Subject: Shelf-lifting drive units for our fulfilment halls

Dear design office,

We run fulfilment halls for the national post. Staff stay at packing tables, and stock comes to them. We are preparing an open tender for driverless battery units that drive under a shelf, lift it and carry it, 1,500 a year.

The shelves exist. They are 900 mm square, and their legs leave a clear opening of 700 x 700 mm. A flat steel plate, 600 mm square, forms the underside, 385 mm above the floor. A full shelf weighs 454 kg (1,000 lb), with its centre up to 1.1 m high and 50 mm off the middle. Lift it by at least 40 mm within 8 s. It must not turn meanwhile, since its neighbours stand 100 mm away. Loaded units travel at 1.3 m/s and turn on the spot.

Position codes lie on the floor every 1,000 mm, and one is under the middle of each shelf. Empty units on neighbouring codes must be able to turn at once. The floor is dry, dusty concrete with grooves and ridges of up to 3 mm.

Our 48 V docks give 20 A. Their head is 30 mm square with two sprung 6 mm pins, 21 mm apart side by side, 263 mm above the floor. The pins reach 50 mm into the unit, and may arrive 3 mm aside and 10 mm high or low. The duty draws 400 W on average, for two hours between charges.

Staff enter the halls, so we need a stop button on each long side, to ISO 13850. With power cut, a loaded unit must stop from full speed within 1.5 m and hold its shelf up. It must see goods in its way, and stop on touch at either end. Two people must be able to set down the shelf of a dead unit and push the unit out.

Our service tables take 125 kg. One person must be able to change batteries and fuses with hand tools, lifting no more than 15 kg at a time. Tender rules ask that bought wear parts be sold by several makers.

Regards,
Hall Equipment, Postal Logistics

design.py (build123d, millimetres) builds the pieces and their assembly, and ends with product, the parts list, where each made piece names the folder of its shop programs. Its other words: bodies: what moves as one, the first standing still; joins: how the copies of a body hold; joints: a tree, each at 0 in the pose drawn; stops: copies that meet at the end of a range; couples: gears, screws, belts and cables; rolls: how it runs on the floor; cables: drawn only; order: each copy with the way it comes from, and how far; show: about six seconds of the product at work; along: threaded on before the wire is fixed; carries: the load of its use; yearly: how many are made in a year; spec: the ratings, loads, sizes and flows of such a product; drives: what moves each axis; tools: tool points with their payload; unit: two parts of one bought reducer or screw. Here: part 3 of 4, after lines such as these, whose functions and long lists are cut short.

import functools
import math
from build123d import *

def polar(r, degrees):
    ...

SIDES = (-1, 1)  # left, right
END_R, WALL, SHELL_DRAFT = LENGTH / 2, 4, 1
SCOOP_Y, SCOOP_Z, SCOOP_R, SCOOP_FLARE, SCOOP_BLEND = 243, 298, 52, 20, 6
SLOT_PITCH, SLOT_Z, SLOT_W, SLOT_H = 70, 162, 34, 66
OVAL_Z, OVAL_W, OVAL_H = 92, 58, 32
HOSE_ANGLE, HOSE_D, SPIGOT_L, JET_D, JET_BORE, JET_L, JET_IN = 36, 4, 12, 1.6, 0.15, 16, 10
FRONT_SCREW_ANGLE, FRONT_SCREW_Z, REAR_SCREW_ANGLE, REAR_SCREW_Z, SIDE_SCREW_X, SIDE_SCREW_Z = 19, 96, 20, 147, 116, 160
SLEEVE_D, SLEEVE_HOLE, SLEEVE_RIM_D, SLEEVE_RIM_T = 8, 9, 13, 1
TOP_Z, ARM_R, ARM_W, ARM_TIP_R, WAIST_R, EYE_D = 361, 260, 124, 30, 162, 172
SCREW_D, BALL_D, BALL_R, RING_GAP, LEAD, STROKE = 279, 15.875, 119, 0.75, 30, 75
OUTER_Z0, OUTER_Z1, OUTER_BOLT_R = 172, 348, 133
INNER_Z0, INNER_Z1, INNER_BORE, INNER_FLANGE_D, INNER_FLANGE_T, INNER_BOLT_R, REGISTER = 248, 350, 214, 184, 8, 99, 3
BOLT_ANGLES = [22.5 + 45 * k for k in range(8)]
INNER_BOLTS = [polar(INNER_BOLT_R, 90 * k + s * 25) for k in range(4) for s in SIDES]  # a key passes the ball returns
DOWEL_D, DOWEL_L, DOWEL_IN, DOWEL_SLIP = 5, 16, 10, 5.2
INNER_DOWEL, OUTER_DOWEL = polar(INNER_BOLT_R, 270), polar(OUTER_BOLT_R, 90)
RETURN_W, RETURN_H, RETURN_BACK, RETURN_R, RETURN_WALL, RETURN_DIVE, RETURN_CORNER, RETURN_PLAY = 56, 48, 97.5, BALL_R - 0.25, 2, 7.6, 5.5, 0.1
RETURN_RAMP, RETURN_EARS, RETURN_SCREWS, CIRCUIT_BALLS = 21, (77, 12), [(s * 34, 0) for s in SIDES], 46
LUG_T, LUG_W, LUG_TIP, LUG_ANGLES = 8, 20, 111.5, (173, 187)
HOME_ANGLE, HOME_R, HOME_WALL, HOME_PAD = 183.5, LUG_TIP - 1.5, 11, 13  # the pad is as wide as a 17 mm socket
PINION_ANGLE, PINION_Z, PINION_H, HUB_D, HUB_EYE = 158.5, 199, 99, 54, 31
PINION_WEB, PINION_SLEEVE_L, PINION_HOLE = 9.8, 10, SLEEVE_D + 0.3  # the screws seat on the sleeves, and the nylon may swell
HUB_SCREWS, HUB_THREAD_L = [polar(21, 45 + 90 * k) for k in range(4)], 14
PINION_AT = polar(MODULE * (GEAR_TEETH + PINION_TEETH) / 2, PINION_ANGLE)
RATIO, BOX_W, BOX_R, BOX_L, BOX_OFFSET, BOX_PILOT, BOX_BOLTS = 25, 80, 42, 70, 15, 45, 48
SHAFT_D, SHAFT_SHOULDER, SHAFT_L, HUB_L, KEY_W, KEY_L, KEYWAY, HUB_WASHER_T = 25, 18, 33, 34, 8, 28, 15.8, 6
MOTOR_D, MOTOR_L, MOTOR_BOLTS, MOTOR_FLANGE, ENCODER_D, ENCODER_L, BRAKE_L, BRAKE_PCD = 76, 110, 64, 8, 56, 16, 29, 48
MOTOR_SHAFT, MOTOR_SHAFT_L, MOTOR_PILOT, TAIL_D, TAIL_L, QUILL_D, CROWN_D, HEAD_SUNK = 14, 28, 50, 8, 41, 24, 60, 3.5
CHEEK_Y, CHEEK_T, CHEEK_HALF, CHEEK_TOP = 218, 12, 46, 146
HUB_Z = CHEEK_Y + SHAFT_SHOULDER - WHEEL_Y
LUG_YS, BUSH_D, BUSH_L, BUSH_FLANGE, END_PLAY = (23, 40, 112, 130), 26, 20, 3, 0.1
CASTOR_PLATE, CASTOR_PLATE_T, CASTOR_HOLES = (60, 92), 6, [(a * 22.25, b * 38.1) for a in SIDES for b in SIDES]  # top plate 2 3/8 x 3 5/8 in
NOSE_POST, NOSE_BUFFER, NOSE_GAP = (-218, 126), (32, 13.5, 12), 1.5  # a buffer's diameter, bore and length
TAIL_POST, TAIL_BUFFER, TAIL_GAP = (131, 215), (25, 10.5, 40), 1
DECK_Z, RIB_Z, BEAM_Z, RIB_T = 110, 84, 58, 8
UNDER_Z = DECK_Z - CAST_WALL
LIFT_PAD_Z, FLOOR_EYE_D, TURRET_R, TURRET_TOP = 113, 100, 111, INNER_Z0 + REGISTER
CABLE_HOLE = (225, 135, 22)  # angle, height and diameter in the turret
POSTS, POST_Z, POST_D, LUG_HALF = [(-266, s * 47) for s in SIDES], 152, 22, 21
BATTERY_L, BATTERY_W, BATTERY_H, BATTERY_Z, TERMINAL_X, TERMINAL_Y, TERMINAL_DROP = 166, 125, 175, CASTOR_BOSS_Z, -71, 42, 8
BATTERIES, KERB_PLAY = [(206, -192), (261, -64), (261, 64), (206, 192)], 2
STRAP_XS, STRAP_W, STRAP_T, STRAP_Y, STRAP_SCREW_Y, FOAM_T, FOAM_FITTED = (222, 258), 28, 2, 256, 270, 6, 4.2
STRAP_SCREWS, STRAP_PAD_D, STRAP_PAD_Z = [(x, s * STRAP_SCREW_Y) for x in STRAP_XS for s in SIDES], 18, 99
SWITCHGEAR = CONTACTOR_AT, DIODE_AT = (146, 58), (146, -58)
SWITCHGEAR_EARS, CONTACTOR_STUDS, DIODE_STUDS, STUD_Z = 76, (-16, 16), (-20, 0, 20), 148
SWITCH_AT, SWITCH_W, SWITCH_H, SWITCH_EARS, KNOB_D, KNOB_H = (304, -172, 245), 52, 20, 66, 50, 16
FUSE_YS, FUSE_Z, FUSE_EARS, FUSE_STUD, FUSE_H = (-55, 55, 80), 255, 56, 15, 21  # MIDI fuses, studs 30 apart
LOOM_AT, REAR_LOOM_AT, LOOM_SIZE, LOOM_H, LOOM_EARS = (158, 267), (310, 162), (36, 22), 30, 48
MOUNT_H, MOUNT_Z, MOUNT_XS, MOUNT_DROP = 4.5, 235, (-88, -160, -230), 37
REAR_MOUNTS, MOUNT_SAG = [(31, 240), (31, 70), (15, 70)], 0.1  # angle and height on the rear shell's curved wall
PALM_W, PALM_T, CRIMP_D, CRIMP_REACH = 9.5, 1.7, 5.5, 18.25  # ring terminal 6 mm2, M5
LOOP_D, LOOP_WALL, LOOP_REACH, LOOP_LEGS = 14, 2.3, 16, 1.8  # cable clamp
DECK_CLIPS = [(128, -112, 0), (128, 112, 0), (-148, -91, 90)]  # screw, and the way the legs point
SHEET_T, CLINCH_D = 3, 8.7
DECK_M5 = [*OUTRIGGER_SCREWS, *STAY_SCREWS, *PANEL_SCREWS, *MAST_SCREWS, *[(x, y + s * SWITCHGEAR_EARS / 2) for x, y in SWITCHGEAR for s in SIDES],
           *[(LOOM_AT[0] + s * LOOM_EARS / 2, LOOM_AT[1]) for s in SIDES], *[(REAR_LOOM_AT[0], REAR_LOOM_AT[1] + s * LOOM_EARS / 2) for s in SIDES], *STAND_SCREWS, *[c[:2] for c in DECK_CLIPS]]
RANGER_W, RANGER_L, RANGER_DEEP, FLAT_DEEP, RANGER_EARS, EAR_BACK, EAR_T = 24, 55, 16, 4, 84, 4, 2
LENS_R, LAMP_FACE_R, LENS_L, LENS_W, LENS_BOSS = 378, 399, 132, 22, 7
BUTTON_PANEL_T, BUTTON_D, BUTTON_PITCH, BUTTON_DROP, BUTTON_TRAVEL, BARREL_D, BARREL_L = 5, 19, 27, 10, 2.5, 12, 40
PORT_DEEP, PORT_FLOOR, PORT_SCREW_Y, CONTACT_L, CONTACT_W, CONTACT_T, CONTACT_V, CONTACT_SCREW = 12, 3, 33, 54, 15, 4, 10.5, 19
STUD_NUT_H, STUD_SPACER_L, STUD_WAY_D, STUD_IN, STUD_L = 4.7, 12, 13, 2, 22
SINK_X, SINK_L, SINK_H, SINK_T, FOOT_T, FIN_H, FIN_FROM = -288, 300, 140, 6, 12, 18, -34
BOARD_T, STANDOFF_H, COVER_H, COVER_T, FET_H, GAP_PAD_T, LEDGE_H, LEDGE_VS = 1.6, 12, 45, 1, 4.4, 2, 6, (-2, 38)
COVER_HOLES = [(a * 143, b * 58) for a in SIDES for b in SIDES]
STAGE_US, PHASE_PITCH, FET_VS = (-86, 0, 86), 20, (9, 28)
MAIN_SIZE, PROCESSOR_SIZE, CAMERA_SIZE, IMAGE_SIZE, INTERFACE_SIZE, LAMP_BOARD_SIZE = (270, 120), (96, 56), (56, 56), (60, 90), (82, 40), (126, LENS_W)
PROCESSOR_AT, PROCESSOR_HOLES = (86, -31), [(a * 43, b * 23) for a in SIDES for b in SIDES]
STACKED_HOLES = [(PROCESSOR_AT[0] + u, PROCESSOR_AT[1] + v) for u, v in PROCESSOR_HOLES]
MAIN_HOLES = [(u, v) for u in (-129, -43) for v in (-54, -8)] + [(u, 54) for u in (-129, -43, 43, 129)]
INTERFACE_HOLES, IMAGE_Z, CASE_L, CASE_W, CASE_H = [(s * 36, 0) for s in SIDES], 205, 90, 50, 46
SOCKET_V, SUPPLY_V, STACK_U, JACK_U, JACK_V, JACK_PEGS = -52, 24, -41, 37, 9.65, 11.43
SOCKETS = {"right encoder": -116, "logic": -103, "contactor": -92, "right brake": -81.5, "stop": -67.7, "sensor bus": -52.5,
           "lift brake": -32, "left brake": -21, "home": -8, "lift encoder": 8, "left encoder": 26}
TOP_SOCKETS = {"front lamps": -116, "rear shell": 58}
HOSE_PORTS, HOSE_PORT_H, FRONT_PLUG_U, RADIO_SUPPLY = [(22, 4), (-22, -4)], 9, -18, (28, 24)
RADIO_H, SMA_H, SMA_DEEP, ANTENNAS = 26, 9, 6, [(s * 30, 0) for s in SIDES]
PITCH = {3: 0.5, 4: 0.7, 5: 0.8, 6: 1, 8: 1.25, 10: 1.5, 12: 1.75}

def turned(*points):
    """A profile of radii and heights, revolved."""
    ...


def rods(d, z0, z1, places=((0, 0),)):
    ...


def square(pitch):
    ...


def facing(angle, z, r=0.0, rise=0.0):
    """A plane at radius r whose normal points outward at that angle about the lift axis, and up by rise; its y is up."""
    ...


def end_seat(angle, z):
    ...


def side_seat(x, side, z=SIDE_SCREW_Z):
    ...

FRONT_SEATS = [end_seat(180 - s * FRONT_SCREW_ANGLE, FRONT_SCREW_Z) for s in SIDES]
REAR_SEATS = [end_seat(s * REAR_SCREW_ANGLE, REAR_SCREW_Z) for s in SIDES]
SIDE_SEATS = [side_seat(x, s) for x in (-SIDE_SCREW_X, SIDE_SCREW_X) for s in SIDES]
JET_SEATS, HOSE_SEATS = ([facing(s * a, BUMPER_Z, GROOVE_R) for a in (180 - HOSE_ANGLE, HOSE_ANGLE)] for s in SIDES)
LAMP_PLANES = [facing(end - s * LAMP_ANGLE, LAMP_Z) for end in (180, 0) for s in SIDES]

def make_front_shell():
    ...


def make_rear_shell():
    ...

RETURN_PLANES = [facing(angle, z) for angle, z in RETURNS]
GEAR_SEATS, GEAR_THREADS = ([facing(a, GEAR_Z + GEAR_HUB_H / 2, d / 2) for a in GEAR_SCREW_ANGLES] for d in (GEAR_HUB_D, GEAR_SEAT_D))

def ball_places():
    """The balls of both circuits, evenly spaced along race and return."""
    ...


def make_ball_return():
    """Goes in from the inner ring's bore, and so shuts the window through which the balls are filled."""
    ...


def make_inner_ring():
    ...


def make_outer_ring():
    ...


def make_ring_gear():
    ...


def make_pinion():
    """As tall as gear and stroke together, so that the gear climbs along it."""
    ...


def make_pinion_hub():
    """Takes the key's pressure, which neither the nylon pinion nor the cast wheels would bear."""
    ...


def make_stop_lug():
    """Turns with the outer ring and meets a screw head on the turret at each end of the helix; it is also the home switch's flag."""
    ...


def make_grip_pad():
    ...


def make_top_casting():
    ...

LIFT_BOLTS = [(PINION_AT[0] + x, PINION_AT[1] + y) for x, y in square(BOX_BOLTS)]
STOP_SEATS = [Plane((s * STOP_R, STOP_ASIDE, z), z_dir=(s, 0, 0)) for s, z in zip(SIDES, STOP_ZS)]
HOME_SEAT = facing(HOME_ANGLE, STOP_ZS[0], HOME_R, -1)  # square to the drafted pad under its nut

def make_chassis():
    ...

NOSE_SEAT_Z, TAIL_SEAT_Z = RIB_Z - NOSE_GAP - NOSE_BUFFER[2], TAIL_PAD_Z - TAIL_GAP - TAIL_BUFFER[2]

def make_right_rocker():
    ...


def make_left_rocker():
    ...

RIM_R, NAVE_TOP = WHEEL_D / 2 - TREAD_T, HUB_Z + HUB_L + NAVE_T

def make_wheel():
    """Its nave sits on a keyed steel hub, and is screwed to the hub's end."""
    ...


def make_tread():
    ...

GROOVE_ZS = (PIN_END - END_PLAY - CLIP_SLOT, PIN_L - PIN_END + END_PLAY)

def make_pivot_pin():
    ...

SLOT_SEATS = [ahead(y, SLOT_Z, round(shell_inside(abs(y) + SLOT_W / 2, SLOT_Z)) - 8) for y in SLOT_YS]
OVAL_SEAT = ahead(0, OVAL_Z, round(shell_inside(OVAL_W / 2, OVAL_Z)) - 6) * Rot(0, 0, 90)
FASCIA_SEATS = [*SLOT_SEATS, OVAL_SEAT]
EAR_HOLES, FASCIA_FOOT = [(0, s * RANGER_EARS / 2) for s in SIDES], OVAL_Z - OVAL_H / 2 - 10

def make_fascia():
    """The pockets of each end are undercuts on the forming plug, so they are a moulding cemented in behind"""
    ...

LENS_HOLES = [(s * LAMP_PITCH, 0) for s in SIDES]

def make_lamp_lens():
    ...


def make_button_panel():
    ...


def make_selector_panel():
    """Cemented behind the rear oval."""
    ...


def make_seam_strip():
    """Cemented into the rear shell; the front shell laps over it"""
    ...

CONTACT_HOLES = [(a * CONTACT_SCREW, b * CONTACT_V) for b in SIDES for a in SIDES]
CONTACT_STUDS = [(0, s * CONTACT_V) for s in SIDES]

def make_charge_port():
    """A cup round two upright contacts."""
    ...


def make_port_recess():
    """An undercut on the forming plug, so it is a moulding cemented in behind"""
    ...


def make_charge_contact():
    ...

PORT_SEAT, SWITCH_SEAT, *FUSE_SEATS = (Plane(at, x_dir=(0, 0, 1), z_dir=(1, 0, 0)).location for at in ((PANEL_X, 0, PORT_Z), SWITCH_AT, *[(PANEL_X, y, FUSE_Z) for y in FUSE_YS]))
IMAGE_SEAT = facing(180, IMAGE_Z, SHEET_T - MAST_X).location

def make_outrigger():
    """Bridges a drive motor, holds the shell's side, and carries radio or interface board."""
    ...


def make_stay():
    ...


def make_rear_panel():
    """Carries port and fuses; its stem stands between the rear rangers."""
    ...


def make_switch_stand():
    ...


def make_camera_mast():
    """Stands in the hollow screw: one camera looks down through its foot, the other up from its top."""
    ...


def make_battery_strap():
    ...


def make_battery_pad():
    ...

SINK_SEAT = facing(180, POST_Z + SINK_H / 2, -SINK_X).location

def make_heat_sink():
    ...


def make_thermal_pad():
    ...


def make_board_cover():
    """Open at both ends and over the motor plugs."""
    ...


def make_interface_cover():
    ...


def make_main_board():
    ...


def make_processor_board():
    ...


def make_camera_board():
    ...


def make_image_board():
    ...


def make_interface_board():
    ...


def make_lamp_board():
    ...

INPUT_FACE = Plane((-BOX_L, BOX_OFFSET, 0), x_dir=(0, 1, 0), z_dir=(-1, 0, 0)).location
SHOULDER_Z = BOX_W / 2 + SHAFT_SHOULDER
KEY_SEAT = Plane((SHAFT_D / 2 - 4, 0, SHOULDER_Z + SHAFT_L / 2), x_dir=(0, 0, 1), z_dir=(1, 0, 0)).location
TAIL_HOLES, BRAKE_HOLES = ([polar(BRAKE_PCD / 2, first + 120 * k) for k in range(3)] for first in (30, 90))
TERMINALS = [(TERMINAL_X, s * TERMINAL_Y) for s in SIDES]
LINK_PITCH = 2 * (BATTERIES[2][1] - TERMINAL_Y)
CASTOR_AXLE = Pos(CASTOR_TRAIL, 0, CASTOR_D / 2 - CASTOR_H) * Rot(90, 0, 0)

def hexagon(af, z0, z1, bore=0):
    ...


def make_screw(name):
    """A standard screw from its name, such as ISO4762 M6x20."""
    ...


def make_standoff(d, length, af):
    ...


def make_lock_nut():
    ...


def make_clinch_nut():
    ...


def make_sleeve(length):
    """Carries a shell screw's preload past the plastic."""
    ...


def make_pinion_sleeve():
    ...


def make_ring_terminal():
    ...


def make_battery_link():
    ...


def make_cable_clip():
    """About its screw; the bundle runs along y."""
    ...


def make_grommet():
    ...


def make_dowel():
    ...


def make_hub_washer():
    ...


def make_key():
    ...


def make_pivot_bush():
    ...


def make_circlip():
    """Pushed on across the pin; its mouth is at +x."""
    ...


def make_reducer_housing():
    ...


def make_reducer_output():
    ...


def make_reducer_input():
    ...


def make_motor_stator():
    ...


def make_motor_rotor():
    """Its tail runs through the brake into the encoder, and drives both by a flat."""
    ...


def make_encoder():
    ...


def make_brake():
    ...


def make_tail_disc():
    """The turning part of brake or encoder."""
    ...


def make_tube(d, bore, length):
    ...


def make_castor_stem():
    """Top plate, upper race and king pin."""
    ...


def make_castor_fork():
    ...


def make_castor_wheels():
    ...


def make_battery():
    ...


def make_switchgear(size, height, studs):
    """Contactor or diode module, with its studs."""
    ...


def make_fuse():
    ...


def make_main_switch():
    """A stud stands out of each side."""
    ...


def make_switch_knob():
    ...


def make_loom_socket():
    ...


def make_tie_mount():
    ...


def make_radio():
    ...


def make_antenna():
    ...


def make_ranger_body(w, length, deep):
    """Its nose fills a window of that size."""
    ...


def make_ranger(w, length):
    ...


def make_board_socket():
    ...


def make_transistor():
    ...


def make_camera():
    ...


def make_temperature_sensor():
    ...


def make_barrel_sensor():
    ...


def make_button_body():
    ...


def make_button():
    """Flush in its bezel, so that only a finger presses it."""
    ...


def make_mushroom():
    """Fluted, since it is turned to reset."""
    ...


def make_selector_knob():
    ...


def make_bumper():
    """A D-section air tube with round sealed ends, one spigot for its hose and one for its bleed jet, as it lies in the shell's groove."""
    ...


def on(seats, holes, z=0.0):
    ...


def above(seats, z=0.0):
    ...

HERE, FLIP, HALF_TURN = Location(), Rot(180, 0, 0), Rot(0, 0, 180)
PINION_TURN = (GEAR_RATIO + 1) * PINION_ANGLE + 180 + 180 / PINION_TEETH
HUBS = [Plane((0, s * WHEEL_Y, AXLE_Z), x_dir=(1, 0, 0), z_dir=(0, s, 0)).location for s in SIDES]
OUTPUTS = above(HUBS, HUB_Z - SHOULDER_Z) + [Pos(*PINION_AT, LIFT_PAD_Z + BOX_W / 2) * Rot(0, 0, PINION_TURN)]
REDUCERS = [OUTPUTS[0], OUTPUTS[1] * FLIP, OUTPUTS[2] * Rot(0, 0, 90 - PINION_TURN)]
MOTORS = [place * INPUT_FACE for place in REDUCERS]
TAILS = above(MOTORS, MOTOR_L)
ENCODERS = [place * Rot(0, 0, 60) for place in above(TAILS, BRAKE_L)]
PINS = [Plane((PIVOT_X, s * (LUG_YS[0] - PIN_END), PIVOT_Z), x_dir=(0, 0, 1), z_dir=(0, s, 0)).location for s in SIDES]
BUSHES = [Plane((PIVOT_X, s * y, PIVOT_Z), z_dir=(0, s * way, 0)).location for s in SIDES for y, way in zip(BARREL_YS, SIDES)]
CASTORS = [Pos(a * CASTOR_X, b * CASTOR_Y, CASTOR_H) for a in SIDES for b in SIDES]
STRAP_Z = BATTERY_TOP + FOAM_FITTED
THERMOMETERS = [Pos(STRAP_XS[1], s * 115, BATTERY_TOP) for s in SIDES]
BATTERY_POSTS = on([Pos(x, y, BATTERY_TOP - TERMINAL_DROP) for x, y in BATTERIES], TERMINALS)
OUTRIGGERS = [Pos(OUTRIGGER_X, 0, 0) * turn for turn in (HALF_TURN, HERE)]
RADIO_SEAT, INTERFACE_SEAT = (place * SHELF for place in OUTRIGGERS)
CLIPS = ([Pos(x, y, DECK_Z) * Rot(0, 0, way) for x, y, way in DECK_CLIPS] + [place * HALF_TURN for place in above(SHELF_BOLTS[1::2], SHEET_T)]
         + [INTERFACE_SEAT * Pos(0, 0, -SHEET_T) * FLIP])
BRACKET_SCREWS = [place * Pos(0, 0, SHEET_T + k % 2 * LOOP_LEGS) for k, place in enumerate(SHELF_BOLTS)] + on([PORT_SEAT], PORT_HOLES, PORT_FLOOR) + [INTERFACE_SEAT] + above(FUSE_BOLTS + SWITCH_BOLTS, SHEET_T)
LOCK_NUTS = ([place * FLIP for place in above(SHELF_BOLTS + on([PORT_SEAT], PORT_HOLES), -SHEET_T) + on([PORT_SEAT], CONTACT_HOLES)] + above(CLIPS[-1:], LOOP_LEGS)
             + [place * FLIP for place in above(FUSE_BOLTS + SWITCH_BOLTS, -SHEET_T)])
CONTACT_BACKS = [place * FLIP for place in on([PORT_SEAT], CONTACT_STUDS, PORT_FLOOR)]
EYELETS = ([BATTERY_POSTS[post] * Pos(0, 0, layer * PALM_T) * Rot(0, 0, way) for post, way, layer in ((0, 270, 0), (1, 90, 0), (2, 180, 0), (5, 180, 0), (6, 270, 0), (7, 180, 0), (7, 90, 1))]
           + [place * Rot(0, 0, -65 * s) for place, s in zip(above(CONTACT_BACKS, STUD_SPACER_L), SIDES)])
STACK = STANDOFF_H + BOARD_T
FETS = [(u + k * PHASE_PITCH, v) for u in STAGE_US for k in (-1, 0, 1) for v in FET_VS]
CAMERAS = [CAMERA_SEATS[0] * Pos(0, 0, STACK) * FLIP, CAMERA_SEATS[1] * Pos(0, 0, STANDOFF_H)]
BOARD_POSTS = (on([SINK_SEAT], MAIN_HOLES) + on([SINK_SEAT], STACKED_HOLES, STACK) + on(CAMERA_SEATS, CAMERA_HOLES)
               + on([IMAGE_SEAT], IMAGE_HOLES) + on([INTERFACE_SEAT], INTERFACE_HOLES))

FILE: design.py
PANELS = [facing(90 * s, SCOOP_Z, SCOOP_Y - WALL).location for s in SIDES]
BUTTONS = on(PANELS, [(BUTTON_PITCH, -BUTTON_DROP)]) + on(PANELS, [(-BUTTON_PITCH, -BUTTON_DROP)])
SIDE_SENSORS = on(PANELS, [(0, -BUTTON_DROP)])
*REAR_SLOTS, SELECTOR = (HALF_TURN * seat for seat in FASCIA_SEATS)
NOSE_SEATS, TAIL_SEATS = ([Pos(x, s * y, z) for s in SIDES] for (x, y), z in ((NOSE_POST, NOSE_SEAT_Z), (TAIL_POST, TAIL_SEAT_Z)))
WALL_MOUNTS = [(x, s, MOUNT_Z) for s in SIDES for x in MOUNT_XS] + [(-MOUNT_XS[0], 1, MOUNT_Z)]
TIE_MOUNTS = [place * FLIP for place in on(PANELS, [(0, -MOUNT_DROP)], -BUTTON_PANEL_T) + above([side_seat(*where) for where in WALL_MOUNTS], -WALL)
              + above([end_seat(*where) for where in REAR_MOUNTS], -WALL - MOUNT_SAG)]
LAMP_BOARD_R, NUT_H = LENS_R - LENS_BOSS - BOARD_T, 4

if __name__ == "__main__":
    def at(places, piece):
        return [place * piece for place in places]

    assembly = Compound(children=[
        Location() * make_chassis(),  # Chassis-1
        Location() * make_left_rocker(),  # Left rocker-1
        Location() * make_right_rocker(),  # Right rocker-1
        *at(BUSHES, make_pivot_bush()),  # Pivot bush
        *at(PINS, make_pivot_pin()),  # Pivot pin
        *at([pin * Pos(0, 0, z + 0.05) for pin in PINS for z in GROOVE_ZS], make_circlip()),  # Circlip
        *at(NOSE_SEATS, make_tube(*NOSE_BUFFER)),  # Nose buffer
        *at(TAIL_SEATS, make_tube(*TAIL_BUFFER)),  # Tail buffer
        *at(CASTORS, make_castor_stem()),  # Castor stem
        *at(CASTORS, make_castor_fork()),  # Castor fork
        *at([place * CASTOR_AXLE for place in CASTORS], make_castor_wheels()),  # Castor wheels
        *at([place * FLIP for place in on(CASTORS, CASTOR_HOLES, -CASTOR_PLATE_T)], make_screw("ISO4762 M8x20")),  # Castor screw
        *at(REDUCERS, make_reducer_housing()),  # Reducer housing
        *at(OUTPUTS, make_reducer_output()),  # Reducer output
        *at(MOTORS, make_reducer_input()),  # Reducer input
        *at(on(OUTPUTS[:2], square(BOX_BOLTS), BOX_W / 2 + CHEEK_T) + [Pos(x, y, UNDER_Z + 0.5) * FLIP for x, y in LIFT_BOLTS], make_screw("ISO4762 M8x25")),  # Reducer screw
        *at(MOTORS, make_motor_stator()),  # Motor stator
        *at(MOTORS, make_motor_rotor()),  # Motor rotor
        *at(on(MOTORS, square(MOTOR_BOLTS), MOTOR_FLANGE), make_screw("ISO4762 M6x20")),  # Motor screw
        *at(TAILS, make_brake()),  # Brake
        *at(TAILS, make_tail_disc()),  # Brake disc
        *at(on(TAILS, TAIL_HOLES, BRAKE_L - HEAD_SUNK), make_screw("ISO4762 M3x30")),  # Brake screw
        *at(ENCODERS, make_encoder()),  # Encoder
        *at(above(TAILS, BRAKE_L), make_tail_disc()),  # Encoder disc
        *at(on(ENCODERS, TAIL_HOLES, ENCODER_L - HEAD_SUNK), make_screw("ISO4762 M3x20")),  # Encoder screw
        *at([place * KEY_SEAT for place in OUTPUTS], make_key()),  # Key
        *at(HUBS, make_wheel()),  # Wheel
        *at(HUBS, make_tread()),  # Tread
        *at(above(HUBS, HUB_Z), make_pinion_hub()),  # Wheel hub
        *at(on(HUBS, HUB_SCREWS, NAVE_TOP), make_screw("ISO4762 M6x20")),  # Wheel screw
        Pos(*PINION_AT, PINION_Z) * Rot(0, 0, PINION_TURN) * make_pinion(),  # Pinion-1
        OUTPUTS[2] * Pos(0, 0, SHOULDER_Z) * make_pinion_hub(),  # Pinion hub-1
        *at(on(OUTPUTS[2:], HUB_SCREWS, SHOULDER_Z + HUB_L), make_pinion_sleeve()),  # Pinion sleeve
        *at(on(OUTPUTS[2:], HUB_SCREWS, SHOULDER_Z + HUB_L + PINION_SLEEVE_L), make_screw("ISO4762 M6x20")),  # Pinion screw
        *at(above(OUTPUTS, SHOULDER_Z + HUB_L), make_hub_washer()),  # Hub washer
        *at(above(OUTPUTS, SHOULDER_Z + HUB_L + HUB_WASHER_T), make_screw("ISO4762 M10x25")),  # Hub screw
        Location() * make_inner_ring(),  # Inner ring-1
        *at(on([HERE], INNER_BOLTS, TURRET_TOP + INNER_FLANGE_T), make_screw("ISO4762 M6x20")),  # Ring screw
        *at(above(RETURN_PLANES), make_ball_return()),  # Ball return
        *at([place * FLIP for place in on(RETURN_PLANES, RETURN_SCREWS, RETURN_BACK)], make_screw("ISO4762 M3x12")),  # Return screw
        *at([Pos(p) for p in ball_places()], Sphere(BALL_D / 2)),  # Ball
        Location() * make_outer_ring(),  # Outer ring-1
        *at([Pos(*INNER_DOWEL, TURRET_TOP - DOWEL_IN), Pos(*OUTER_DOWEL, OUTER_Z1 - DOWEL_IN)], make_dowel()),  # Dowel
        Location() * make_ring_gear(),  # Ring gear-1
        *at(above(GEAR_SEATS), make_screw("ISO10642 M5x16")),  # Gear screw
        Location() * make_stop_lug(),  # Stop lug-1
        *at([Pos(*polar(OUTER_BOLT_R, a), OUTER_Z0 - LUG_T) * FLIP for a in LUG_ANGLES], make_screw("ISO10642 M6x20")),  # Lug screw
        *at(above(STOP_SEATS), make_screw("ISO4762 M8x16")),  # Stop screw
        HOME_SEAT.location * make_barrel_sensor(),  # Home switch-1
        Location() * make_top_casting(),  # Top casting-1
        *at([Pos(*polar(OUTER_BOLT_R, a), TOP_Z - 0.3) for a in BOLT_ANGLES], make_screw("ISO10642 M6x25")),  # Top screw
        *at(PolarLocations(0, 4), make_grip_pad()),  # Grip pad
        *at(on([HERE], BATTERIES, BATTERY_Z), make_battery()),  # Battery
        *at(EYELETS, make_ring_terminal()),  # Ring terminal
        BATTERY_POSTS[3] * Pos(0, LINK_PITCH / 2) * make_battery_link(),  # Battery link-1
        *at(above(BATTERY_POSTS[:7], PALM_T) + above(BATTERY_POSTS[7:], 2 * PALM_T), make_screw("ISO4762 M5x10")),  # Terminal screw
        *at([Pos(x, 0, 0) for x in STRAP_XS], make_battery_strap()),  # Battery strap
        *at([Pos(x, y, STRAP_Z - FOAM_T) for x in STRAP_XS for _, y in BATTERIES], make_battery_pad()),  # Battery pad
        *at(on([HERE], STRAP_SCREWS, DECK_Z + STRAP_T), make_screw("ISO4762 M6x12")),  # Strap screw
        *at(THERMOMETERS, make_temperature_sensor()),  # Temperature sensor
        Pos(*CONTACTOR_AT, DECK_Z) * Rot(0, 0, 90) * make_switchgear((56, 44), 34, CONTACTOR_STUDS),  # Contactor-1
        Pos(*DIODE_AT, DECK_Z) * Rot(0, 0, 90) * make_switchgear((60, 22), 28, DIODE_STUDS),  # Charge diode-1
        FUSE_SEATS[0] * make_fuse(),  # Main fuse-1
        FUSE_SEATS[1] * make_fuse(),  # Logic fuse-1
        FUSE_SEATS[2] * make_fuse(),  # Release fuse-1
        SWITCH_SEAT * make_main_switch(),  # Main switch-1
        SWITCH_SEAT * Pos(0, 0, SWITCH_H) * make_switch_knob(),  # Switch knob-1
        *at([Pos(*LOOM_AT, DECK_Z), Pos(*REAR_LOOM_AT, DECK_Z) * Rot(0, 0, 90)], make_loom_socket()),  # Loom socket
        *at(TIE_MOUNTS, make_tie_mount()),  # Tie mount
        *at(CLIPS, make_cable_clip()),  # Cable clip
        facing(*CABLE_HOLE[:2]).location * make_grommet(),  # Grommet-1
        *at(OUTRIGGERS, make_outrigger()),  # Outrigger
        *at([Pos(SIDE_SCREW_X, 0, 0) * turn for turn in (HALF_TURN, HERE)], make_stay()),  # Stay
        Location() * make_rear_panel(),  # Rear panel-1
        Location() * make_switch_stand(),  # Switch stand-1
        Location() * make_camera_mast(),  # Camera mast-1
        *at(on([HERE], DECK_M5[:-len(DECK_CLIPS)], DECK_Z + SHEET_T) + above(CLIPS[:len(DECK_CLIPS)], LOOP_LEGS), make_screw("ISO4762 M5x10")),  # Deck screw
        PORT_SEAT * make_charge_port(),  # Charge port-1

        *at(on([PORT_SEAT], CONTACT_STUDS, PORT_FLOOR), make_charge_contact()),  # Charge contact
        *at(on([PORT_SEAT], CONTACT_HOLES, PORT_FLOOR + CONTACT_T), make_screw("ISO10642 M4x12")),  # Contact screw
        *at(CONTACT_BACKS, rods(5, -STUD_IN, STUD_L - STUD_IN)),  # Contact stud
        *at(CONTACT_BACKS, turned((2.65, 0), (5, 0), (5, STUD_SPACER_L), (2.65, STUD_SPACER_L))),  # Stud spacer
        *at(above(CONTACT_BACKS, STUD_SPACER_L + PALM_T), hexagon(8, 0, STUD_NUT_H, 5)),  # Stud nut
        *at(LOCK_NUTS, make_lock_nut()),  # Lock nut
        *at(BRACKET_SCREWS, make_screw("ISO7380 M4x14")),  # Bracket screw
        SINK_SEAT * make_heat_sink(),  # Heat sink-1
        *at(on([HERE], POSTS, POST_Z + FOOT_T), make_screw("ISO4762 M8x25")),  # Sink screw
        SINK_SEAT * Pos(0, sum(LEDGE_VS) / 2, LEDGE_H) * make_thermal_pad(),  # Thermal pad-1
        *at(on([SINK_SEAT], FETS, STANDOFF_H - FET_H), make_transistor()),  # Transistor
        SINK_SEAT * Pos(0, 0, STANDOFF_H) * make_main_board(),  # Main board-1
        SINK_SEAT * Pos(*PROCESSOR_AT) * Pos(STACK_U, 0, STACK) * make_board_socket(),  # Board socket-1
        SINK_SEAT * Pos(*PROCESSOR_AT, STACK + STANDOFF_H) * make_processor_board(),  # Processor board-1
        *at(on([SINK_SEAT], COVER_HOLES), make_standoff(4, COVER_H, 7)),  # Cover post
        SINK_SEAT * make_board_cover(),  # Board cover-1
        *at(CAMERAS, make_camera_board()),  # Camera board
        *at(above(CAMERAS, BOARD_T), make_camera()),  # Camera
        IMAGE_SEAT * Pos(0, 0, STANDOFF_H) * make_image_board(),  # Image board-1
        INTERFACE_SEAT * Pos(0, 0, STANDOFF_H) * make_interface_board(),  # Interface board-1
        INTERFACE_SEAT * make_interface_cover(),  # Interface cover-1
        *at(BOARD_POSTS + on([SINK_SEAT], STACKED_HOLES), make_standoff(3, STANDOFF_H, 5.5)),  # Standoff
        *at(above(BOARD_POSTS, STACK), make_screw("ISO7045 M3x6")),  # Board screw
        RADIO_SEAT * make_radio(),  # Radio-1
        *at(on([RADIO_SEAT], ANTENNAS, RADIO_H + SMA_H - SMA_DEEP), make_antenna()),  # Antenna
        *at(on([SINK_SEAT], COVER_HOLES, COVER_H + COVER_T), make_screw("ISO7380 M4x8")),  # Cover screw
        Location() * make_front_shell(),  # Front shell-1
        Location() * make_rear_shell(),  # Rear shell-1
        *at([SIDE_SEATS[2].offset(-WALL - SHEET_T).location, SIDE_SEATS[3].offset(-WALL - SHEET_T).location * HALF_TURN], make_seam_strip()),  # Seam strip
        *at(above(FRONT_SEATS + SIDE_SEATS[:2]), make_sleeve(WALL)),  # Shell sleeve
        *at(above(SIDE_SEATS[2:] + REAR_SEATS), make_sleeve(WALL + SHEET_T)),  # Seam sleeve
        *at([p * FLIP for p in above(SIDE_SEATS[:2], -WALL - SHEET_T) + above(SIDE_SEATS[2:], -WALL - 2 * SHEET_T)], make_clinch_nut()),  # Clinch nut
        *at(above(FRONT_SEATS + REAR_SEATS + SIDE_SEATS, SLEEVE_RIM_T), make_screw("ISO7380 M6x16")),  # Shell screw
        *at([HALF_TURN, HERE], make_bumper()),  # Bumper
        *at(above(JET_SEATS, JET_IN - SPIGOT_L - JET_L), make_tube(JET_D, JET_BORE, JET_L)),  # Bleed jet
        *at([HERE, HALF_TURN], make_fascia()),  # Fascia
        Location() * make_port_recess(),  # Port recess-1
        *at(SLOT_SEATS + REAR_SLOTS[1:-1], make_ranger(RANGER_W, RANGER_L)),  # Ranger
        *at([REAR_SLOTS[0], REAR_SLOTS[-1]], make_ranger_body(RANGER_W, RANGER_L, FLAT_DEEP)),  # Flat ranger
        OVAL_SEAT * make_ranger(OVAL_H, OVAL_W),  # Wide ranger-1
        *at([p * FLIP for p in on(FASCIA_SEATS, EAR_HOLES, -EAR_BACK - EAR_T) + on(REAR_SLOTS[1:-1], EAR_HOLES, -EAR_BACK - EAR_T) + on(LAMP_PLANES, LENS_HOLES, LAMP_BOARD_R)], make_screw("TAPPING 2.9x9.5")),  # Tapping screw
        *at(above(LAMP_PLANES, LENS_R), make_lamp_lens()),  # Lamp lens
        *at(above(LAMP_PLANES, LAMP_BOARD_R), make_lamp_board()),  # Lamp board
        *at(PANELS, make_button_panel()),  # Button panel
        *at(BUTTONS[:2], make_button_body()),  # Stop body
        *at(BUTTONS[2:], make_button_body()),  # Button body
        *at(BUTTONS[:2], make_mushroom()),  # Stop button
        *at(BUTTONS[2:], make_button()),  # Resume button
        SELECTOR * make_selector_panel(),  # Selector panel-1
        SELECTOR * make_button_body(),  # Selector switch-1
        SELECTOR * make_selector_knob(),  # Selector knob-1
        *at(above(BUTTONS, -BUTTON_PANEL_T - 3) + above([SELECTOR], -SHEET_T - 3), hexagon(22, 0, 3, BUTTON_D)),  # Button nut
        *at(above(SIDE_SENSORS, NUT_H + 2), make_barrel_sensor()),  # Side sensor
        *at(above(SIDE_SENSORS) + above(SIDE_SENSORS, -BUTTON_PANEL_T - NUT_H) + above([HOME_SEAT], -HOME_WALL - NUT_H), hexagon(17, 0, NUT_H, BARREL_D)),  # Sensor nut
    ])


# ---- The product

def copies(name, first=1, last=0):
    return [f"{name}-{k}" for k in range(first, max(first, last) + 1)]


def numbered(k, *names):
    return [f"{name}-{k}" for name in names]


def xyz(place, *offset):
    return [round(v, 3) for v in (getattr(place, "location", place) * Pos(*offset, *[0] * (3 - len(offset)))).position]


def out_of(place, way=1):
    return [round(way * v, 6) for v in getattr(place, "location", place).z_axis.direction]


def made(material, finish, *names):
    return {name: {"folder": name.lower().replace(" ", "_"), "material": material, "finish": finish} for name in names}


def bought(name, material, finish, grams, *threads, **words):
    return {"bought": name, "material": material, "finish": finish, "grams": grams, **({"threads": sum(threads, [])} if threads else {}), **words}


def thread(d, z0, z1, places=((0, 0),), seat=HERE, male=False, pitch=0):
    return [{"male": male, "d": d, "pitch": pitch or PITCH[d], "from": xyz(seat, x, y, z0), "to": xyz(seat, x, y, z1)} for x, y in places]


def put(names, way=None, travel=40, **words):
    return {"put": names, **({"from": list(way), "travel": travel} if way else {}), **words}


def each(name, seats):
    return [put(copies(name, k + 1), out_of(seat)) for k, seat in enumerate(seats)]


def group(name, steps, *way, **words):
    return [{"group": name, "steps": steps}, put(["@" + name], *way, **words)]


def hinge(name, parent, place, **words):
    return {"name": name, "type": "hinge", "on": parent, "moves": name, "at": xyz(place), "axis": out_of(place), **words}


UP, DOWN, FORE, AFT = (0, 0, 1), (0, 0, -1), (-1, 0, 0), (1, 0, 0)
HANDS, LIFT_TURN = ("left", "right"), 360 * STROKE / LEAD
DRIVEN, CARRIERS, ROTORS = ("left wheel", "right wheel", "pinion"), ("left rocker", "right rocker", "frame"), ("left rotor", "right rotor", "lift rotor")
CORNERS = [f"{end} {hand}" for end in ("front", "rear") for hand in HANDS]
KEYS = [(f"{hand} {kind.lower()}", f"{kind} button-{k + 1}") for kind in ("Stop", "Resume") for k, hand in enumerate(HANDS)]
REDUCER = "right-angle hypoid servo reducer 25:1, 50 N m continuous at 3200 rpm in (128 rpm out), 80 N m peak, sealed ball bearings 4 kN radial, lip seals"
MOTOR = "brushless DC motor 48 V, 3100 rpm, 3.05 N m at 23 A peak, 76 x 110, rear shaft 8 x 41 with a flat"
ENCODER, BRAKE = "hollow-shaft encoder 3.3 V, 1000 pulses, D-bore 8", "spring-applied brake 0.6 N m, 48 V 10 W, lets go from 30 V, D-bore 8, 56 x 29"
CASTOR = "twin-wheel swivel castor 75, polyurethane treads, top plate 60 x 92, 300 kg at 6 km/h"
BUTTON = "panel push button 19 mm, momentary, two make contacts, flush, 60 V 2 A"
STOP = "emergency stop button 19 mm to EN 60947-5-5, mushroom head 24, turn to reset, two positive-opening break contacts, 60 V 2 A"
MODES = "rotary selector switch 19 mm, two poles, four positions with detents, 60 V 3 A"
SWITCH = "rotary battery master switch 60 V 100 A, on and off, with detents"
STEEL, ALLOY, ORANGE = "steel C45", "aluminium A380", "#f07c00 plastic"


def gearmotor(k):
    """Built on the bench, then bolted to its rocker or to the deck."""
    n, back, out = k + 1, out_of(MOTORS[k]), out_of(OUTPUTS[k])
    steps = [put(numbered(n, "Reducer housing", "Reducer output", "Reducer input")), put(numbered(n, "Motor stator", "Motor rotor"), back),
             put(copies("Motor screw", 4 * k + 1, 4 * n), back), put(numbered(n, "Brake", "Brake disc"), back), put(copies("Brake screw", 3 * k + 1, 3 * n), back),
             put(numbered(n, "Encoder", "Encoder disc"), back), put(copies("Encoder screw", 3 * k + 1, 3 * n), back), put([f"Key-{n}"], out_of(OUTPUTS[k] * KEY_SEAT))]
    pinion = [put(["Pinion hub-1"]), put(["Pinion-1"], UP, 60), *[put(copies(name, 1, 4), UP, 70) for name in ("Pinion sleeve", "Pinion screw")]]
    wheel = [put([f"Wheel-{n}"]), put([f"Tread-{n}"], in_place="poured"),  # the tread is vulcanised on in a press
             put([f"Wheel hub-{n}"], out_of(OUTPUTS[k], -1), 60), put(copies("Wheel screw", 4 * k + 1, 4 * n), out)]
    hub, way, travel = (pinion, 1, 250) if k == 2 else (wheel, -1, 70)
    return [*group(f"gearmotor {n}", steps, path=[out_of(OUTPUTS[k], way * travel)]), put(copies("Reducer screw", 4 * k + 1, 4 * n), out_of(OUTPUTS[k], -way), 26),
            *group(DRIVEN[k], hub, out, 160), *[put([f"{name}-{n}"], out, 130) for name in ("Hub washer", "Hub screw")]]


def castor(k):
    return [put(numbered(k + 1, "Castor stem", "Castor fork", "Castor wheels"), DOWN), put(copies("Castor screw", 4 * k + 1, 4 * k + 4), DOWN, 110)]


def rocker(k):
    bushes = [put([f"Pivot bush-{n + 1}"], path=[out_of(BUSHES[n], BUSH_L), [0, 0, -50]]) for n in (2 * k, 2 * k + 1)]
    steps = [put([f"{HANDS[k].title()} rocker-1"]), *bushes, put(numbered(k + 1, "Nose buffer", "Tail buffer"), UP, 25), *gearmotor(k), *castor(k)]
    return [*group(CARRIERS[k], steps, DOWN, 200), put([f"Pivot pin-{k + 1}"], out_of(PINS[k]), 280), put(copies("Circlip", 2 * k + 1, 2 * k + 2), DOWN)]


def board(name, first, last, way, aside=0):
    path = [[40 * v for v in way]] + [[0, aside, 0]] * bool(aside)
    return [put(names, path=path) for names in (copies("Standoff", first, last), [name], copies("Board screw", first, last))]


def outrigger(k, *fittings):
    n = k + 1
    return group(f"outrigger {n}", [put([f"Outrigger-{n}"]), put([f"Clinch nut-{n}"], out_of(SIDE_SEATS[k], -1)), *fittings, put([f"Cable clip-{n + 3}"], UP),
                                    put(copies("Bracket screw", 2 * n - 1, 2 * n), UP), put(copies("Lock nut", 2 * n - 1, 2 * n), DOWN)], UP, 160)


def soldered(name, *steps):
    return {"group": name, "steps": [put([name]), *steps]}


def button_panel(k):
    n, out, inward = k + 1, out_of(PANELS[k]), out_of(PANELS[k], -1)
    panel = [put([f"Button panel-{n}"]), put(numbered(n, "Button body", "Resume button"), out), put([f"Button nut-{n + 2}"], inward),
             put([f"Side sensor-{n}"], inward), put([f"Sensor nut-{n}"], out), put([f"Sensor nut-{n + 2}"], inward)]
    from_below = lambda run: [out_of(PANELS[k], -run), [0, 0, -SCOOP_Z]]
    return [*group(f"button panel {n}", panel, path=from_below(12)), put(numbered(n, "Stop body", "Stop button"), out, 90), put([f"Button nut-{n}"], path=from_below(40))]


def lamp(k):
    inward = out_of(LAMP_PLANES[k], -1)
    return [put([f"Lamp lens-{k + 1}"], inward), put([f"Lamp board-{k + 1}"], inward), put(copies("Tapping screw", 31 + 2 * k, 32 + 2 * k), inward)]


def bumper(k):
    return [put([f"Bumper-{k + 1}"], (FORE, AFT)[k]), put([f"Bleed jet-{k + 1}"], out_of(JET_SEATS[k], -1))]


def circuit(k):
    """With one ring in the other, the balls are counted in through the window and pushed along the race; the last ones go in with the return."""
    plane, inward = RETURN_PLANES[k], out_of(RETURN_PLANES[k], -1)
    spots = {f"Ball-{n + 1}": plane.to_local_coords(p) for n, p in enumerate(ball_places()) if n // CIRCUIT_BALLS == k}
    turns = {name: math.atan2(p.X, p.Z) / math.tau for name, p in spots.items()}
    last = [name for name, p in spots.items() if p.Z > 0 and abs(p.X) < (RETURN_W - BALL_D) / 2]
    fed = [put([name], path=[[0, 0, round(-LEAD * turns[name], 4)], out_of(plane, -60), [0, 0, 100]], lead=LEAD, at=[0, 0, 0])
           for name in sorted(spots, key=lambda name: -abs(turns[name])) if name not in last]
    plug = [put([f"Ball return-{k + 1}"]), *[put([name], out_of(plane)) for name in last]]
    return [*fed, *group(f"ball return {k + 1}", plug, path=[out_of(plane, -60), [0, 0, 100]]), put(copies("Return screw", 2 * k + 1, 2 * k + 2), inward)]


def cable(d, colour, *points, to="frame"):
    return {"d": d, "finish": colour + " rubber", "through": [[to if p is points[-1] else "frame", list(p)] for p in points]}


def from_board(socket, lane):
    """From a socket of the main board, under the cover and out at one end; the way to the left goes round the relays."""
    u, v = SOCKETS[socket], 2 + 5 * lane
    way, past = (-1, [(u - 3, -27), (u - 25, v)]) if u < MAIN_HOLES[2][0] else (1, [(u - 9, -46), (-42, -34), (-38, -12), (-15, v)])
    return [xyz(SINK_SEAT, *p) for p in ((u, SOCKET_V, STACK + 7), *[(*p, 35) for p in past], (way * 158, v, 35), (way * 195, v, 0))]


def from_board_top(socket, v):
    """From a socket at the board's upper edge, and out at its right end."""
    u = TOP_SOCKETS[socket]
    return [xyz(SINK_SEAT, *p) for p in ((u, -SOCKET_V, STACK + 7), (u - 14, v, 35), (-158, v, 35), (-195, v, 0))]


def motor_plug(k):
    return [xyz(SINK_SEAT, STAGE_US[k] + PHASE_PITCH / 2, v, STACK + 5) for v in (MAIN_SIZE[1] / 2, 66)]


def clipped(k, lane, way=1):
    """Through a cable clip, in one of its four lanes."""
    u, v = polar(3.8, 90 * lane)
    return [xyz(CLIPS[k], u - LOOP_REACH, way * s * 10, v + LOOP_D / 2 + LOOP_WALL) for s in SIDES]


def crimped(k):
    """Out of a ring terminal."""
    return [xyz(EYELETS[k], CRIMP_REACH + run, 0, CRIMP_D / 2) for run in (0, 3)]


def along_right(lane):
    """Between the right motor and its outrigger."""
    _, y, z = clipped(5, lane)[0]
    return [(-235, y, z + 18), (-170, y, z), *clipped(5, lane), (-10, y, z + 2)]


def past_battery(side, z):
    """Forward round an outer battery's corner, above the rangers."""
    return [(x, side * y, z) for x, y in ((295, 228), (295, 248), (287, 261), (268, 265))]


def along_left(lane):
    """From the rear corner round the batteries."""
    z = 150 + 4 * lane
    return [*past_battery(-1, z + 95), (205, -266, z + 50), (155, -266, z + 4), (117, -260, z), (112, -215, z - 6), (110, -160, z - 20), *clipped(0, lane)]


def to_rear_socket(lane):
    """Along the right battery, and down its back."""
    (x, end), y, z, low = REAR_LOOM_AT, 214 - 5 * lane, 222 + 5 * lane, 122 + 4.5 * lane
    return [(122, 262, z), (200, 265, z), *past_battery(1, z)[::-1], (294, y, z - 18), (296, y, low + 22), (305, y - 8, low + 4), (x, end + LOOM_SIZE[0] / 2, low)]


def from_fuse(lane):
    """From a small fuse round the inner battery to the rear loom socket."""
    x, z = REAR_LOOM_AT[0] + 5 * lane, 256 - 5 * lane
    return [(378, 102, z), (350, 133, z), (x + 12, 133, z - 8), (x, 132, z - 35), (x, 131, 146), (x, REAR_LOOM_AT[1] - LOOM_SIZE[0] / 2, 130)]


def round_rear(*points):
    """Radius, angle and height inside the rear shell."""
    return [(*polar(r, angle), z) for r, angle, z in points]


def service_loop(lane):
    """The rear shell's loom stands in an S of 440 mm between plug and first tie, so the shell comes right off before it is unplugged."""
    x, y, r = REAR_LOOM_AT[0] - 8 + 5 * lane, REAR_LOOM_AT[1] - 13, 15.5
    bends = [(x, y + k * r - u, z + way * v) for k, z, way in ((1, 266, 1), (3, 172, -1)) for u, v in (polar(r, a) for a in range(0, 181, 45))]
    tie = round_rear(*[(392.5, REAR_MOUNTS[0][0] + 0.7 * (lane - 1), REAR_MOUNTS[0][1] + rise) for rise in (8, -8)])
    return [(x, y, DECK_Z + LOOM_H), *bends, (x, y + 4 * r, tie[0][2]), ((x + tie[0][0]) / 2, y + 4 * r - 4, tie[0][2] + r), *tie]


def to_loom_socket(lane):
    """Between ring gear and right wheel, under the gear's lowest place, and round the battery's corner."""
    way = [(0, 215, 180), (55, 215, 168), (98, 221, 138), (114, 243, 124), (123, 262, 122), (LOOM_AT[0] - LOOM_SIZE[0] / 2, LOOM_AT[1], 122)]
    return [(x, y, z + 4.5 * lane) for x, y, z in way]


def from_loom_socket(lane):
    """Out of the front shell's plug, which is reached with the rear shell off."""
    return [(LOOM_AT[0] + 5 * lane, LOOM_AT[1] + 6, DECK_Z + LOOM_H + rise) for rise in (0, 15)]


def tied(lane, *mounts):
    """Forward over these tie mounts."""
    return [(x + run, y, z + 4.5 * lane) for x, y, z in (xyz(TIE_MOUNTS[k], 0, 0, MOUNT_H + 3) for k in mounts) for run in (8, -8)]


def to_right_panel(lane):
    return [*from_loom_socket(lane), (138 + 4 * lane, 278, 212 + 3 * lane), *tied(lane, 8), (52, 262, 235 + 4.5 * lane), (32, 231, 252 + 4.5 * lane), *tied(lane, 1)]


def ahead_of_panel(k, lane):
    """Under the scoop, and along the front shell's side."""
    return [(-32, SIDES[k] * 231, 252 + 4.5 * lane), (-52, SIDES[k] * 262, 235 + 4.5 * lane), *tied(lane, *range(2 + 3 * k, 5 + 3 * k))]


def from_hose_port(k):
    """Up from a pressure sensor, and aft through the cover's notch."""
    (u, v), r = HOSE_PORTS[k], 3 * HOSE_D
    bend = [(v - r + a, HOSE_PORT_H + 1 + b) for a, b in (polar(r, angle) for angle in (0, 30, 60, 90))]
    return [xyz(INTERFACE_SEAT, u, w, STACK + h) for w, h in [(v, HOSE_PORT_H - 3), *bend, (-CASE_W / 2 - 2, bend[-1][1])]]


CONTACTOR_IN, CONTACTOR_OUT, CHARGE_ANODE, CATHODE, BUS_ANODE = ((x, y + u, STUD_Z) for (x, y), studs in zip(SWITCHGEAR, (CONTACTOR_STUDS, DIODE_STUDS)) for u in studs)
FUSE_IN, FUSE_OUT, LOGIC_IN, LOGIC_OUT, RELEASE_IN, RELEASE_OUT = (xyz(seat, s * FUSE_STUD, 0, FUSE_H - 3) for seat in FUSE_SEATS for s in SIDES)
SWITCH_IN, SWITCH_OUT = (xyz(SWITCH_SEAT, 0, s * (SWITCH_W / 2 + 6), SWITCH_H / 2 + 3) for s in SIDES)
LAMP_PLUGS = [xyz(plane, 0, -LENS_W / 2, LAMP_BOARD_R + 4) for plane in LAMP_PLANES]
RANGER_PLUGS = [xyz(seat, 0, 0, -RANGER_DEEP - 2.5) for seat in FASCIA_SEATS]
ROUND_COVER = [(x, s * y, SLOT_Z) for x, y in ((-332, 156), (-341, 151)) for s in SIDES]
RANGER_CHAIN = sorted([(x, y + s * 16, z) for x, y, z in RANGER_PLUGS[:8] for s in SIDES] + ROUND_COVER, key=lambda p: -p[1])
REAR_CHAIN = [(-x, y + s * 25, z) for x, y, z in RANGER_PLUGS[1:7] for s in SIDES]
FLAT_LEADS = [[(296, s * 219, SLOT_Z), xyz(seat, -s * (RANGER_W / 2 + 2), 0, -FLAT_DEEP)] for s, seat in zip(SIDES, (REAR_SLOTS[-1], REAR_SLOTS[0]))]

product = {
    "name": "Shelf-lifting warehouse drive unit",
    "yearly": 1500,
    "pieces": {
        **made("aluminium A356", "cast aluminium", "Chassis", "Left rocker", "Right rocker", "Wheel", "Ring gear", "Heat sink"),
        **made("aluminium A356", "#74746c cast aluminium", "Top casting"),
        **made("aluminium 6061-T6", "black anodised", "Inner ring", "Outer ring"),  # the hard anodising is sealed with PTFE
        **made(STEEL, "zinc steel", "Pivot pin", "Pinion hub"),
        "Wheel hub": made(STEEL, "zinc steel", "Pinion hub")["Pinion hub"],
        **made("mild steel S235", "zinc steel", "Stop lug"),
        **made("steel DC01", "zinc steel", "Outrigger", "Stay", "Switch stand", "Battery strap", "Board cover"),
        **made("steel DC01", "black paint", "Rear panel", "Camera mast"),
        **made("copper", "nickel", "Charge contact"),
        **made("ABS", ORANGE, "Front shell", "Rear shell", "Fascia", "Port recess", "Seam strip"),
        **made("ABS", "yellow plastic", "Button panel"),  # ISO 13850 asks for yellow behind a stop button
        **made("ABS", "black plastic", "Selector panel", "Interface cover"),
        **made("PC-ABS V0", "black plastic", "Charge port"),
        **made("PC", "#2f8cff plastic", "Lamp lens"),
        **made("acetal (POM)", "white plastic", "Ball return"),
        **made("PA6", "white plastic", "Pinion"),
        **made("rubber CR", "black rubber", "Tread", "Grip pad"),
        **made("foam", "black foam", "Battery pad"),
        **made("silicone", "grey silicone", "Thermal pad"),
        **made("FR4", "green plastic", "Main board", "Processor board", "Camera board", "Image board", "Interface board", "Lamp board"),
        "Reducer housing": bought(REDUCER, ALLOY, "grey paint", 2000, *[thread(8, s * BOX_W / 2, s * (BOX_W / 2 - 18), square(BOX_BOLTS)) for s in SIDES], thread(6, 0, -14, square(MOTOR_BOLTS), INPUT_FACE)),
        "Reducer output": bought(REDUCER, STEEL, "bright steel", 1100, thread(10, SHOULDER_Z + SHAFT_L, SHOULDER_Z + SHAFT_L - 24)),
        "Reducer input": bought(REDUCER, STEEL, "bright steel", 120),
        "Motor stator": bought(MOTOR, STEEL, "black paint", 2100, thread(3, MOTOR_L, MOTOR_L - 9, TAIL_HOLES)),
        "Motor rotor": bought(MOTOR, STEEL, "bright steel", 820),
        "Brake": bought(BRAKE, STEEL, "zinc steel", 305, thread(3, BRAKE_L, BRAKE_L - 9, BRAKE_HOLES)),
        "Brake disc": bought(BRAKE, STEEL, "blackened steel", 45),
        "Encoder": bought(ENCODER, "PC", "black plastic", 45),
        "Encoder disc": bought(ENCODER, ALLOY, "aluminium", 12),
        "Castor stem": bought(CASTOR, STEEL, "zinc steel", 350),
        "Castor fork": bought(CASTOR, STEEL, "zinc steel", 380),
        "Castor wheels": bought(CASTOR, "PA6", "black plastic", 450),
        "Pivot bush": bought("flanged sintered bush 20 x 26 x 20, flange 32 x 3", "sintered bronze", "bronze", 34),
        "Nose buffer": bought("polyurethane buffer 90 Shore A, 32 x 13.5 x 12, 1900 N/mm", "TPU", "red rubber", 9.5),
        "Tail buffer": bought("polyurethane buffer 90 Shore A to ISO 10069, 25 x 10.5 x 40, 350 N/mm", "TPU", "red rubber", 19),
        "Circlip": bought("DIN6799 15", "spring steel", "blackened steel", 3.5),
        "Key": bought("parallel key DIN6885 A 8 x 7 x 28, steel C45", STEEL, "bright steel", 11.5),
        "Hub washer": bought("heavy-duty washer GN 6339, 10.5 x 30 x 6, tempered", STEEL, "blackened steel", 29),
        "Ball": bought(f"BALL {BALL_D}", "acetal (POM)", "white plastic", 2.95),
        "Standoff": bought("male-female hexagon standoff M3 x 12 + 6, 5.5 across flats, brass", "brass", "brass", 2.7, thread(3, 0, -6, male=True), thread(3, STANDOFF_H, STANDOFF_H - 6)),
        "Cover post": bought("male-female hexagon standoff M4 x 45 + 8, 7 across flats, brass", "brass", "brass", 16, thread(4, 0, -8, male=True), thread(4, COVER_H, COVER_H - 8)),
        "Battery": bought("sealed lead-acid battery 12 V 28 Ah, 166 x 125 x 175", "ABS", "dark grey plastic", 9000, thread(5, BATTERY_H - TERMINAL_DROP, BATTERY_H - TERMINAL_DROP - 10, TERMINALS)),
        "Temperature sensor": bought("NTC temperature sensor 10k, stick-on", "PA6", "black plastic", 3),
        "Contactor": bought("DC contactor 48 V 80 A, coil 48 V 4 W", "PA6", "black plastic", 350),
        "Main switch": bought(SWITCH, "PBT-GF30", "black plastic", 120),
        "Switch knob": bought(SWITCH, "PA6", "red plastic", 18),
        "Main fuse": bought("bolt-down fuse 80 V 60 A in its holder", "PA6", "red plastic", 35),
        **dict.fromkeys(("Logic fuse", "Release fuse"), bought("fuse 80 V 3 A in its stud holder", "PA6", "red plastic", 35)),
        "Charge diode": bought("double Schottky diode module 100 V 2 x 100 A, common cathode, insulated base", "PBT-GF30", "black plastic", 90),
        "Ring terminal": bought("bare ring terminal 6 mm2, M5", "copper", "tin", 2.2),
        "Battery link": bought("tinned copper battery link, M5 holes 44 apart", "copper", "tin", 7),
        "Stud spacer": bought("tinned copper spacer 10 x 5.3 x 12", "copper", "tin", 6),
        "Contact stud": bought("threaded pin M5 x 22, brass", "brass", "nickel", 3, thread(5, 0, STUD_L - STUD_IN, male=True)),
        "Loom socket": bought("keyed connector pair in a surface housing, 12 contacts 60 V 5 A and one air line", "PA6", "grey plastic", 35),
        "Tie mount": bought("self-adhesive cable tie mount 19 x 19", "PA6", "black plastic", 1),
        "Cable clip": bought("moulded nylon cable clamp for a 14 mm bundle, M5", "PA6", "black plastic", 2.5),
        "Grommet": bought("rubber grommet for a 22 mm hole, bore 17, 12 mm panel", "rubber EPDM", "black rubber", 4),
        "Shell sleeve": bought("headed compression limiter M6, 8 x 4, head 13 x 1", "mild steel", "zinc steel", 1.4),
        "Pinion sleeve": bought("compression limiter M6, 8 x 10", "mild steel", "zinc steel", 1.4),
        "Seam sleeve": bought("headed compression limiter M6, 8 x 7, head 13 x 1", "mild steel", "zinc steel", 1.8),
        "Radio": bought("wireless router 12 V 4 W, Ethernet, two SMA jacks", ALLOY, "black paint", 160, thread(6.35, RADIO_H, RADIO_H + SMA_H, ANTENNAS, male=True, pitch=0.7)),
        "Antenna": bought("stub antenna 2.4 GHz, SMA", "ABS", "black plastic", 9, thread(6.35, 0, SMA_DEEP, pitch=0.7)),
        "Camera": bought("global-shutter camera module 3.3 V with M12 lens", "PC", "black plastic", 7),
        # Parts of the main board that stand as pieces, since they touch heat sink and processor board
        "Transistor": bought("MOSFET IRFS4310Z 100 V, D2PAK", "copper", "black plastic", 1.6),
        "Board socket": bought("pin socket 2 x 5, pitch 2.54, 8.5 high", "PBT-GF30", "black plastic", 0.9),
        "Ranger": bought("infrared ranger 12 V 0.4 W, 1.5 m, RS-485", "PC", "black plastic", 25),
        "Flat ranger": bought("flat infrared ranger 12 V 0.3 W, 1 m, RS-485, self-adhesive", "PC", "black plastic", 11),
        "Wide ranger": bought("infrared ranger 12 V 0.5 W, 5 m, RS-485", "PC", "black plastic", 35),
        "Side sensor": bought("infrared proximity sensor M12 x 1, 12 V, RS-485", "PBT-GF30", "#701410 plastic", 14, thread(12, 0, -BARREL_L, male=True, pitch=1)),
        "Home switch": bought("inductive proximity sensor M12 x 1, 12 V, NPN, 4 mm", "brass", "nickel", 25, thread(12, 0, -BARREL_L, male=True, pitch=1)),
        "Sensor nut": bought("sensor lock nut M12 x 1, 17 across flats", "brass", "blackened steel", 4.5, thread(12, 0, NUT_H, pitch=1)),
        "Button body": bought(BUTTON, "stainless steel 304", "blackened steel", 22, thread(BUTTON_D, 0, -16, male=True, pitch=1)),
        "Stop body": bought(STOP, "stainless steel 304", "blackened steel", 22, thread(BUTTON_D, 0, -16, male=True, pitch=1)),
        "Stop button": bought(STOP, "PC", "red plastic", 5),
        "Resume button": bought(BUTTON, "PC", "black plastic", 1),
        "Selector switch": bought(MODES, "stainless steel 304", "blackened steel", 22, thread(BUTTON_D, 0, -16, male=True, pitch=1)),
        "Selector knob": bought(MODES, "PC", "black plastic", 1),
        "Button nut": bought("panel nut M19 x 1, 22 across flats", "brass", "nickel", 4, thread(BUTTON_D, 0, 3, pitch=1)),
        "Bumper": bought("bumper air tube, D section 13 wide, 690 long, ends sealed, two spigots, self-adhesive", "rubber EPDM", "black rubber", 28),
        # Tube and hose breathe through it in about 5 s: warmth and weather leak away, and a hit doesn't
        "Bleed jet": bought("capillary tube 1/16 in, bore 0.15, 16 long", "stainless steel 316", "bright steel", 0.25),
        "Dowel": {"bought": "ISO2338 5x16"},
        # Screws in tapped metal, the hub screws above all, carry a dry locking patch that isn't drawn
        **{name: {"bought": size, "finish": "zinc steel"} for name, size in {
            "Reducer screw": "ISO4762 M8x25", "Sink screw": "ISO4762 M8x25", "Stop screw": "ISO4762 M8x16", "Hub screw": "ISO4762 M10x25",
            "Motor screw": "ISO4762 M6x20", "Ring screw": "ISO4762 M6x20", "Strap screw": "ISO4762 M6x12", "Deck screw": "ISO4762 M5x10",
            "Terminal screw": "ISO4762 M5x10", "Brake screw": "ISO4762 M3x30", "Encoder screw": "ISO4762 M3x20", "Top screw": "ISO10642 M6x25",
            "Lug screw": "ISO10642 M6x20", "Gear screw": "ISO10642 M5x16", "Contact screw": "ISO10642 M4x12", "Return screw": "ISO4762 M3x12",
            "Shell screw": "ISO7380 M6x16", "Cover screw": "ISO7380 M4x8", "Board screw": "ISO7045 M3x6",
            "Tapping screw": "TAPPING 2.9x9.5", "Pinion screw": "ISO4762 M6x20", "Bracket screw": "ISO7380 M4x14", "Lock nut": "ISO10511 M4",
            "Stud nut": "ISO4032 M5", "Clinch nut": "CLINCH M6", "Wheel screw": "ISO4762 M6x20",
            "Castor screw": "ISO4762 M8x20"}.items()},
    },
    "bodies": {
        "frame": ["Chassis-1"],  # the balls circulate, but are drawn at rest on the frame
        "lift": ["Outer ring-1", "Ring gear-1", "Stop lug-1", "Top casting-1", "Dowel-2", *copies("Gear screw", 1, 4), *copies("Lug screw", 1, 2), *copies("Top screw", 1, 8), *copies("Grip pad", 1, 4)],
        **{CARRIERS[k]: [f"{HANDS[k].title()} rocker-1", *numbered(k + 1, "Reducer housing", "Motor stator", "Brake", "Encoder", "Castor stem", "Nose buffer", "Tail buffer"),
                         *[c for name, n in (("Pivot bush", 2), ("Reducer screw", 4), ("Motor screw", 4), ("Castor screw", 4), ("Brake screw", 3), ("Encoder screw", 3))
                           for c in copies(name, n * k + 1, n * k + n)]] for k in range(2)},
        **{DRIVEN[k]: (["Pinion-1", "Pinion hub-1", *copies("Pinion sleeve", 1, 4), *copies("Pinion screw", 1, 4)] if k == 2
                       else numbered(k + 1, "Wheel", "Tread", "Wheel hub") + copies("Wheel screw", 4 * k + 1, 4 * k + 4)) + numbered(k + 1, "Reducer output", "Key", "Hub washer", "Hub screw") for k in range(3)},
        **{ROTORS[k]: numbered(k + 1, "Motor rotor", "Reducer input", "Brake disc", "Encoder disc") for k in range(3)},
        **{f"{corner} swivel": [f"Castor fork-{k + 1}"] for k, corner in enumerate(CORNERS)},
        **{f"{corner} castor": [f"Castor wheels-{k + 1}"] for k, corner in enumerate(CORNERS)},
        **{name: [button] for name, button in KEYS},
        "main switch": ["Switch knob-1"],
        "selector": ["Selector knob-1"],
    },
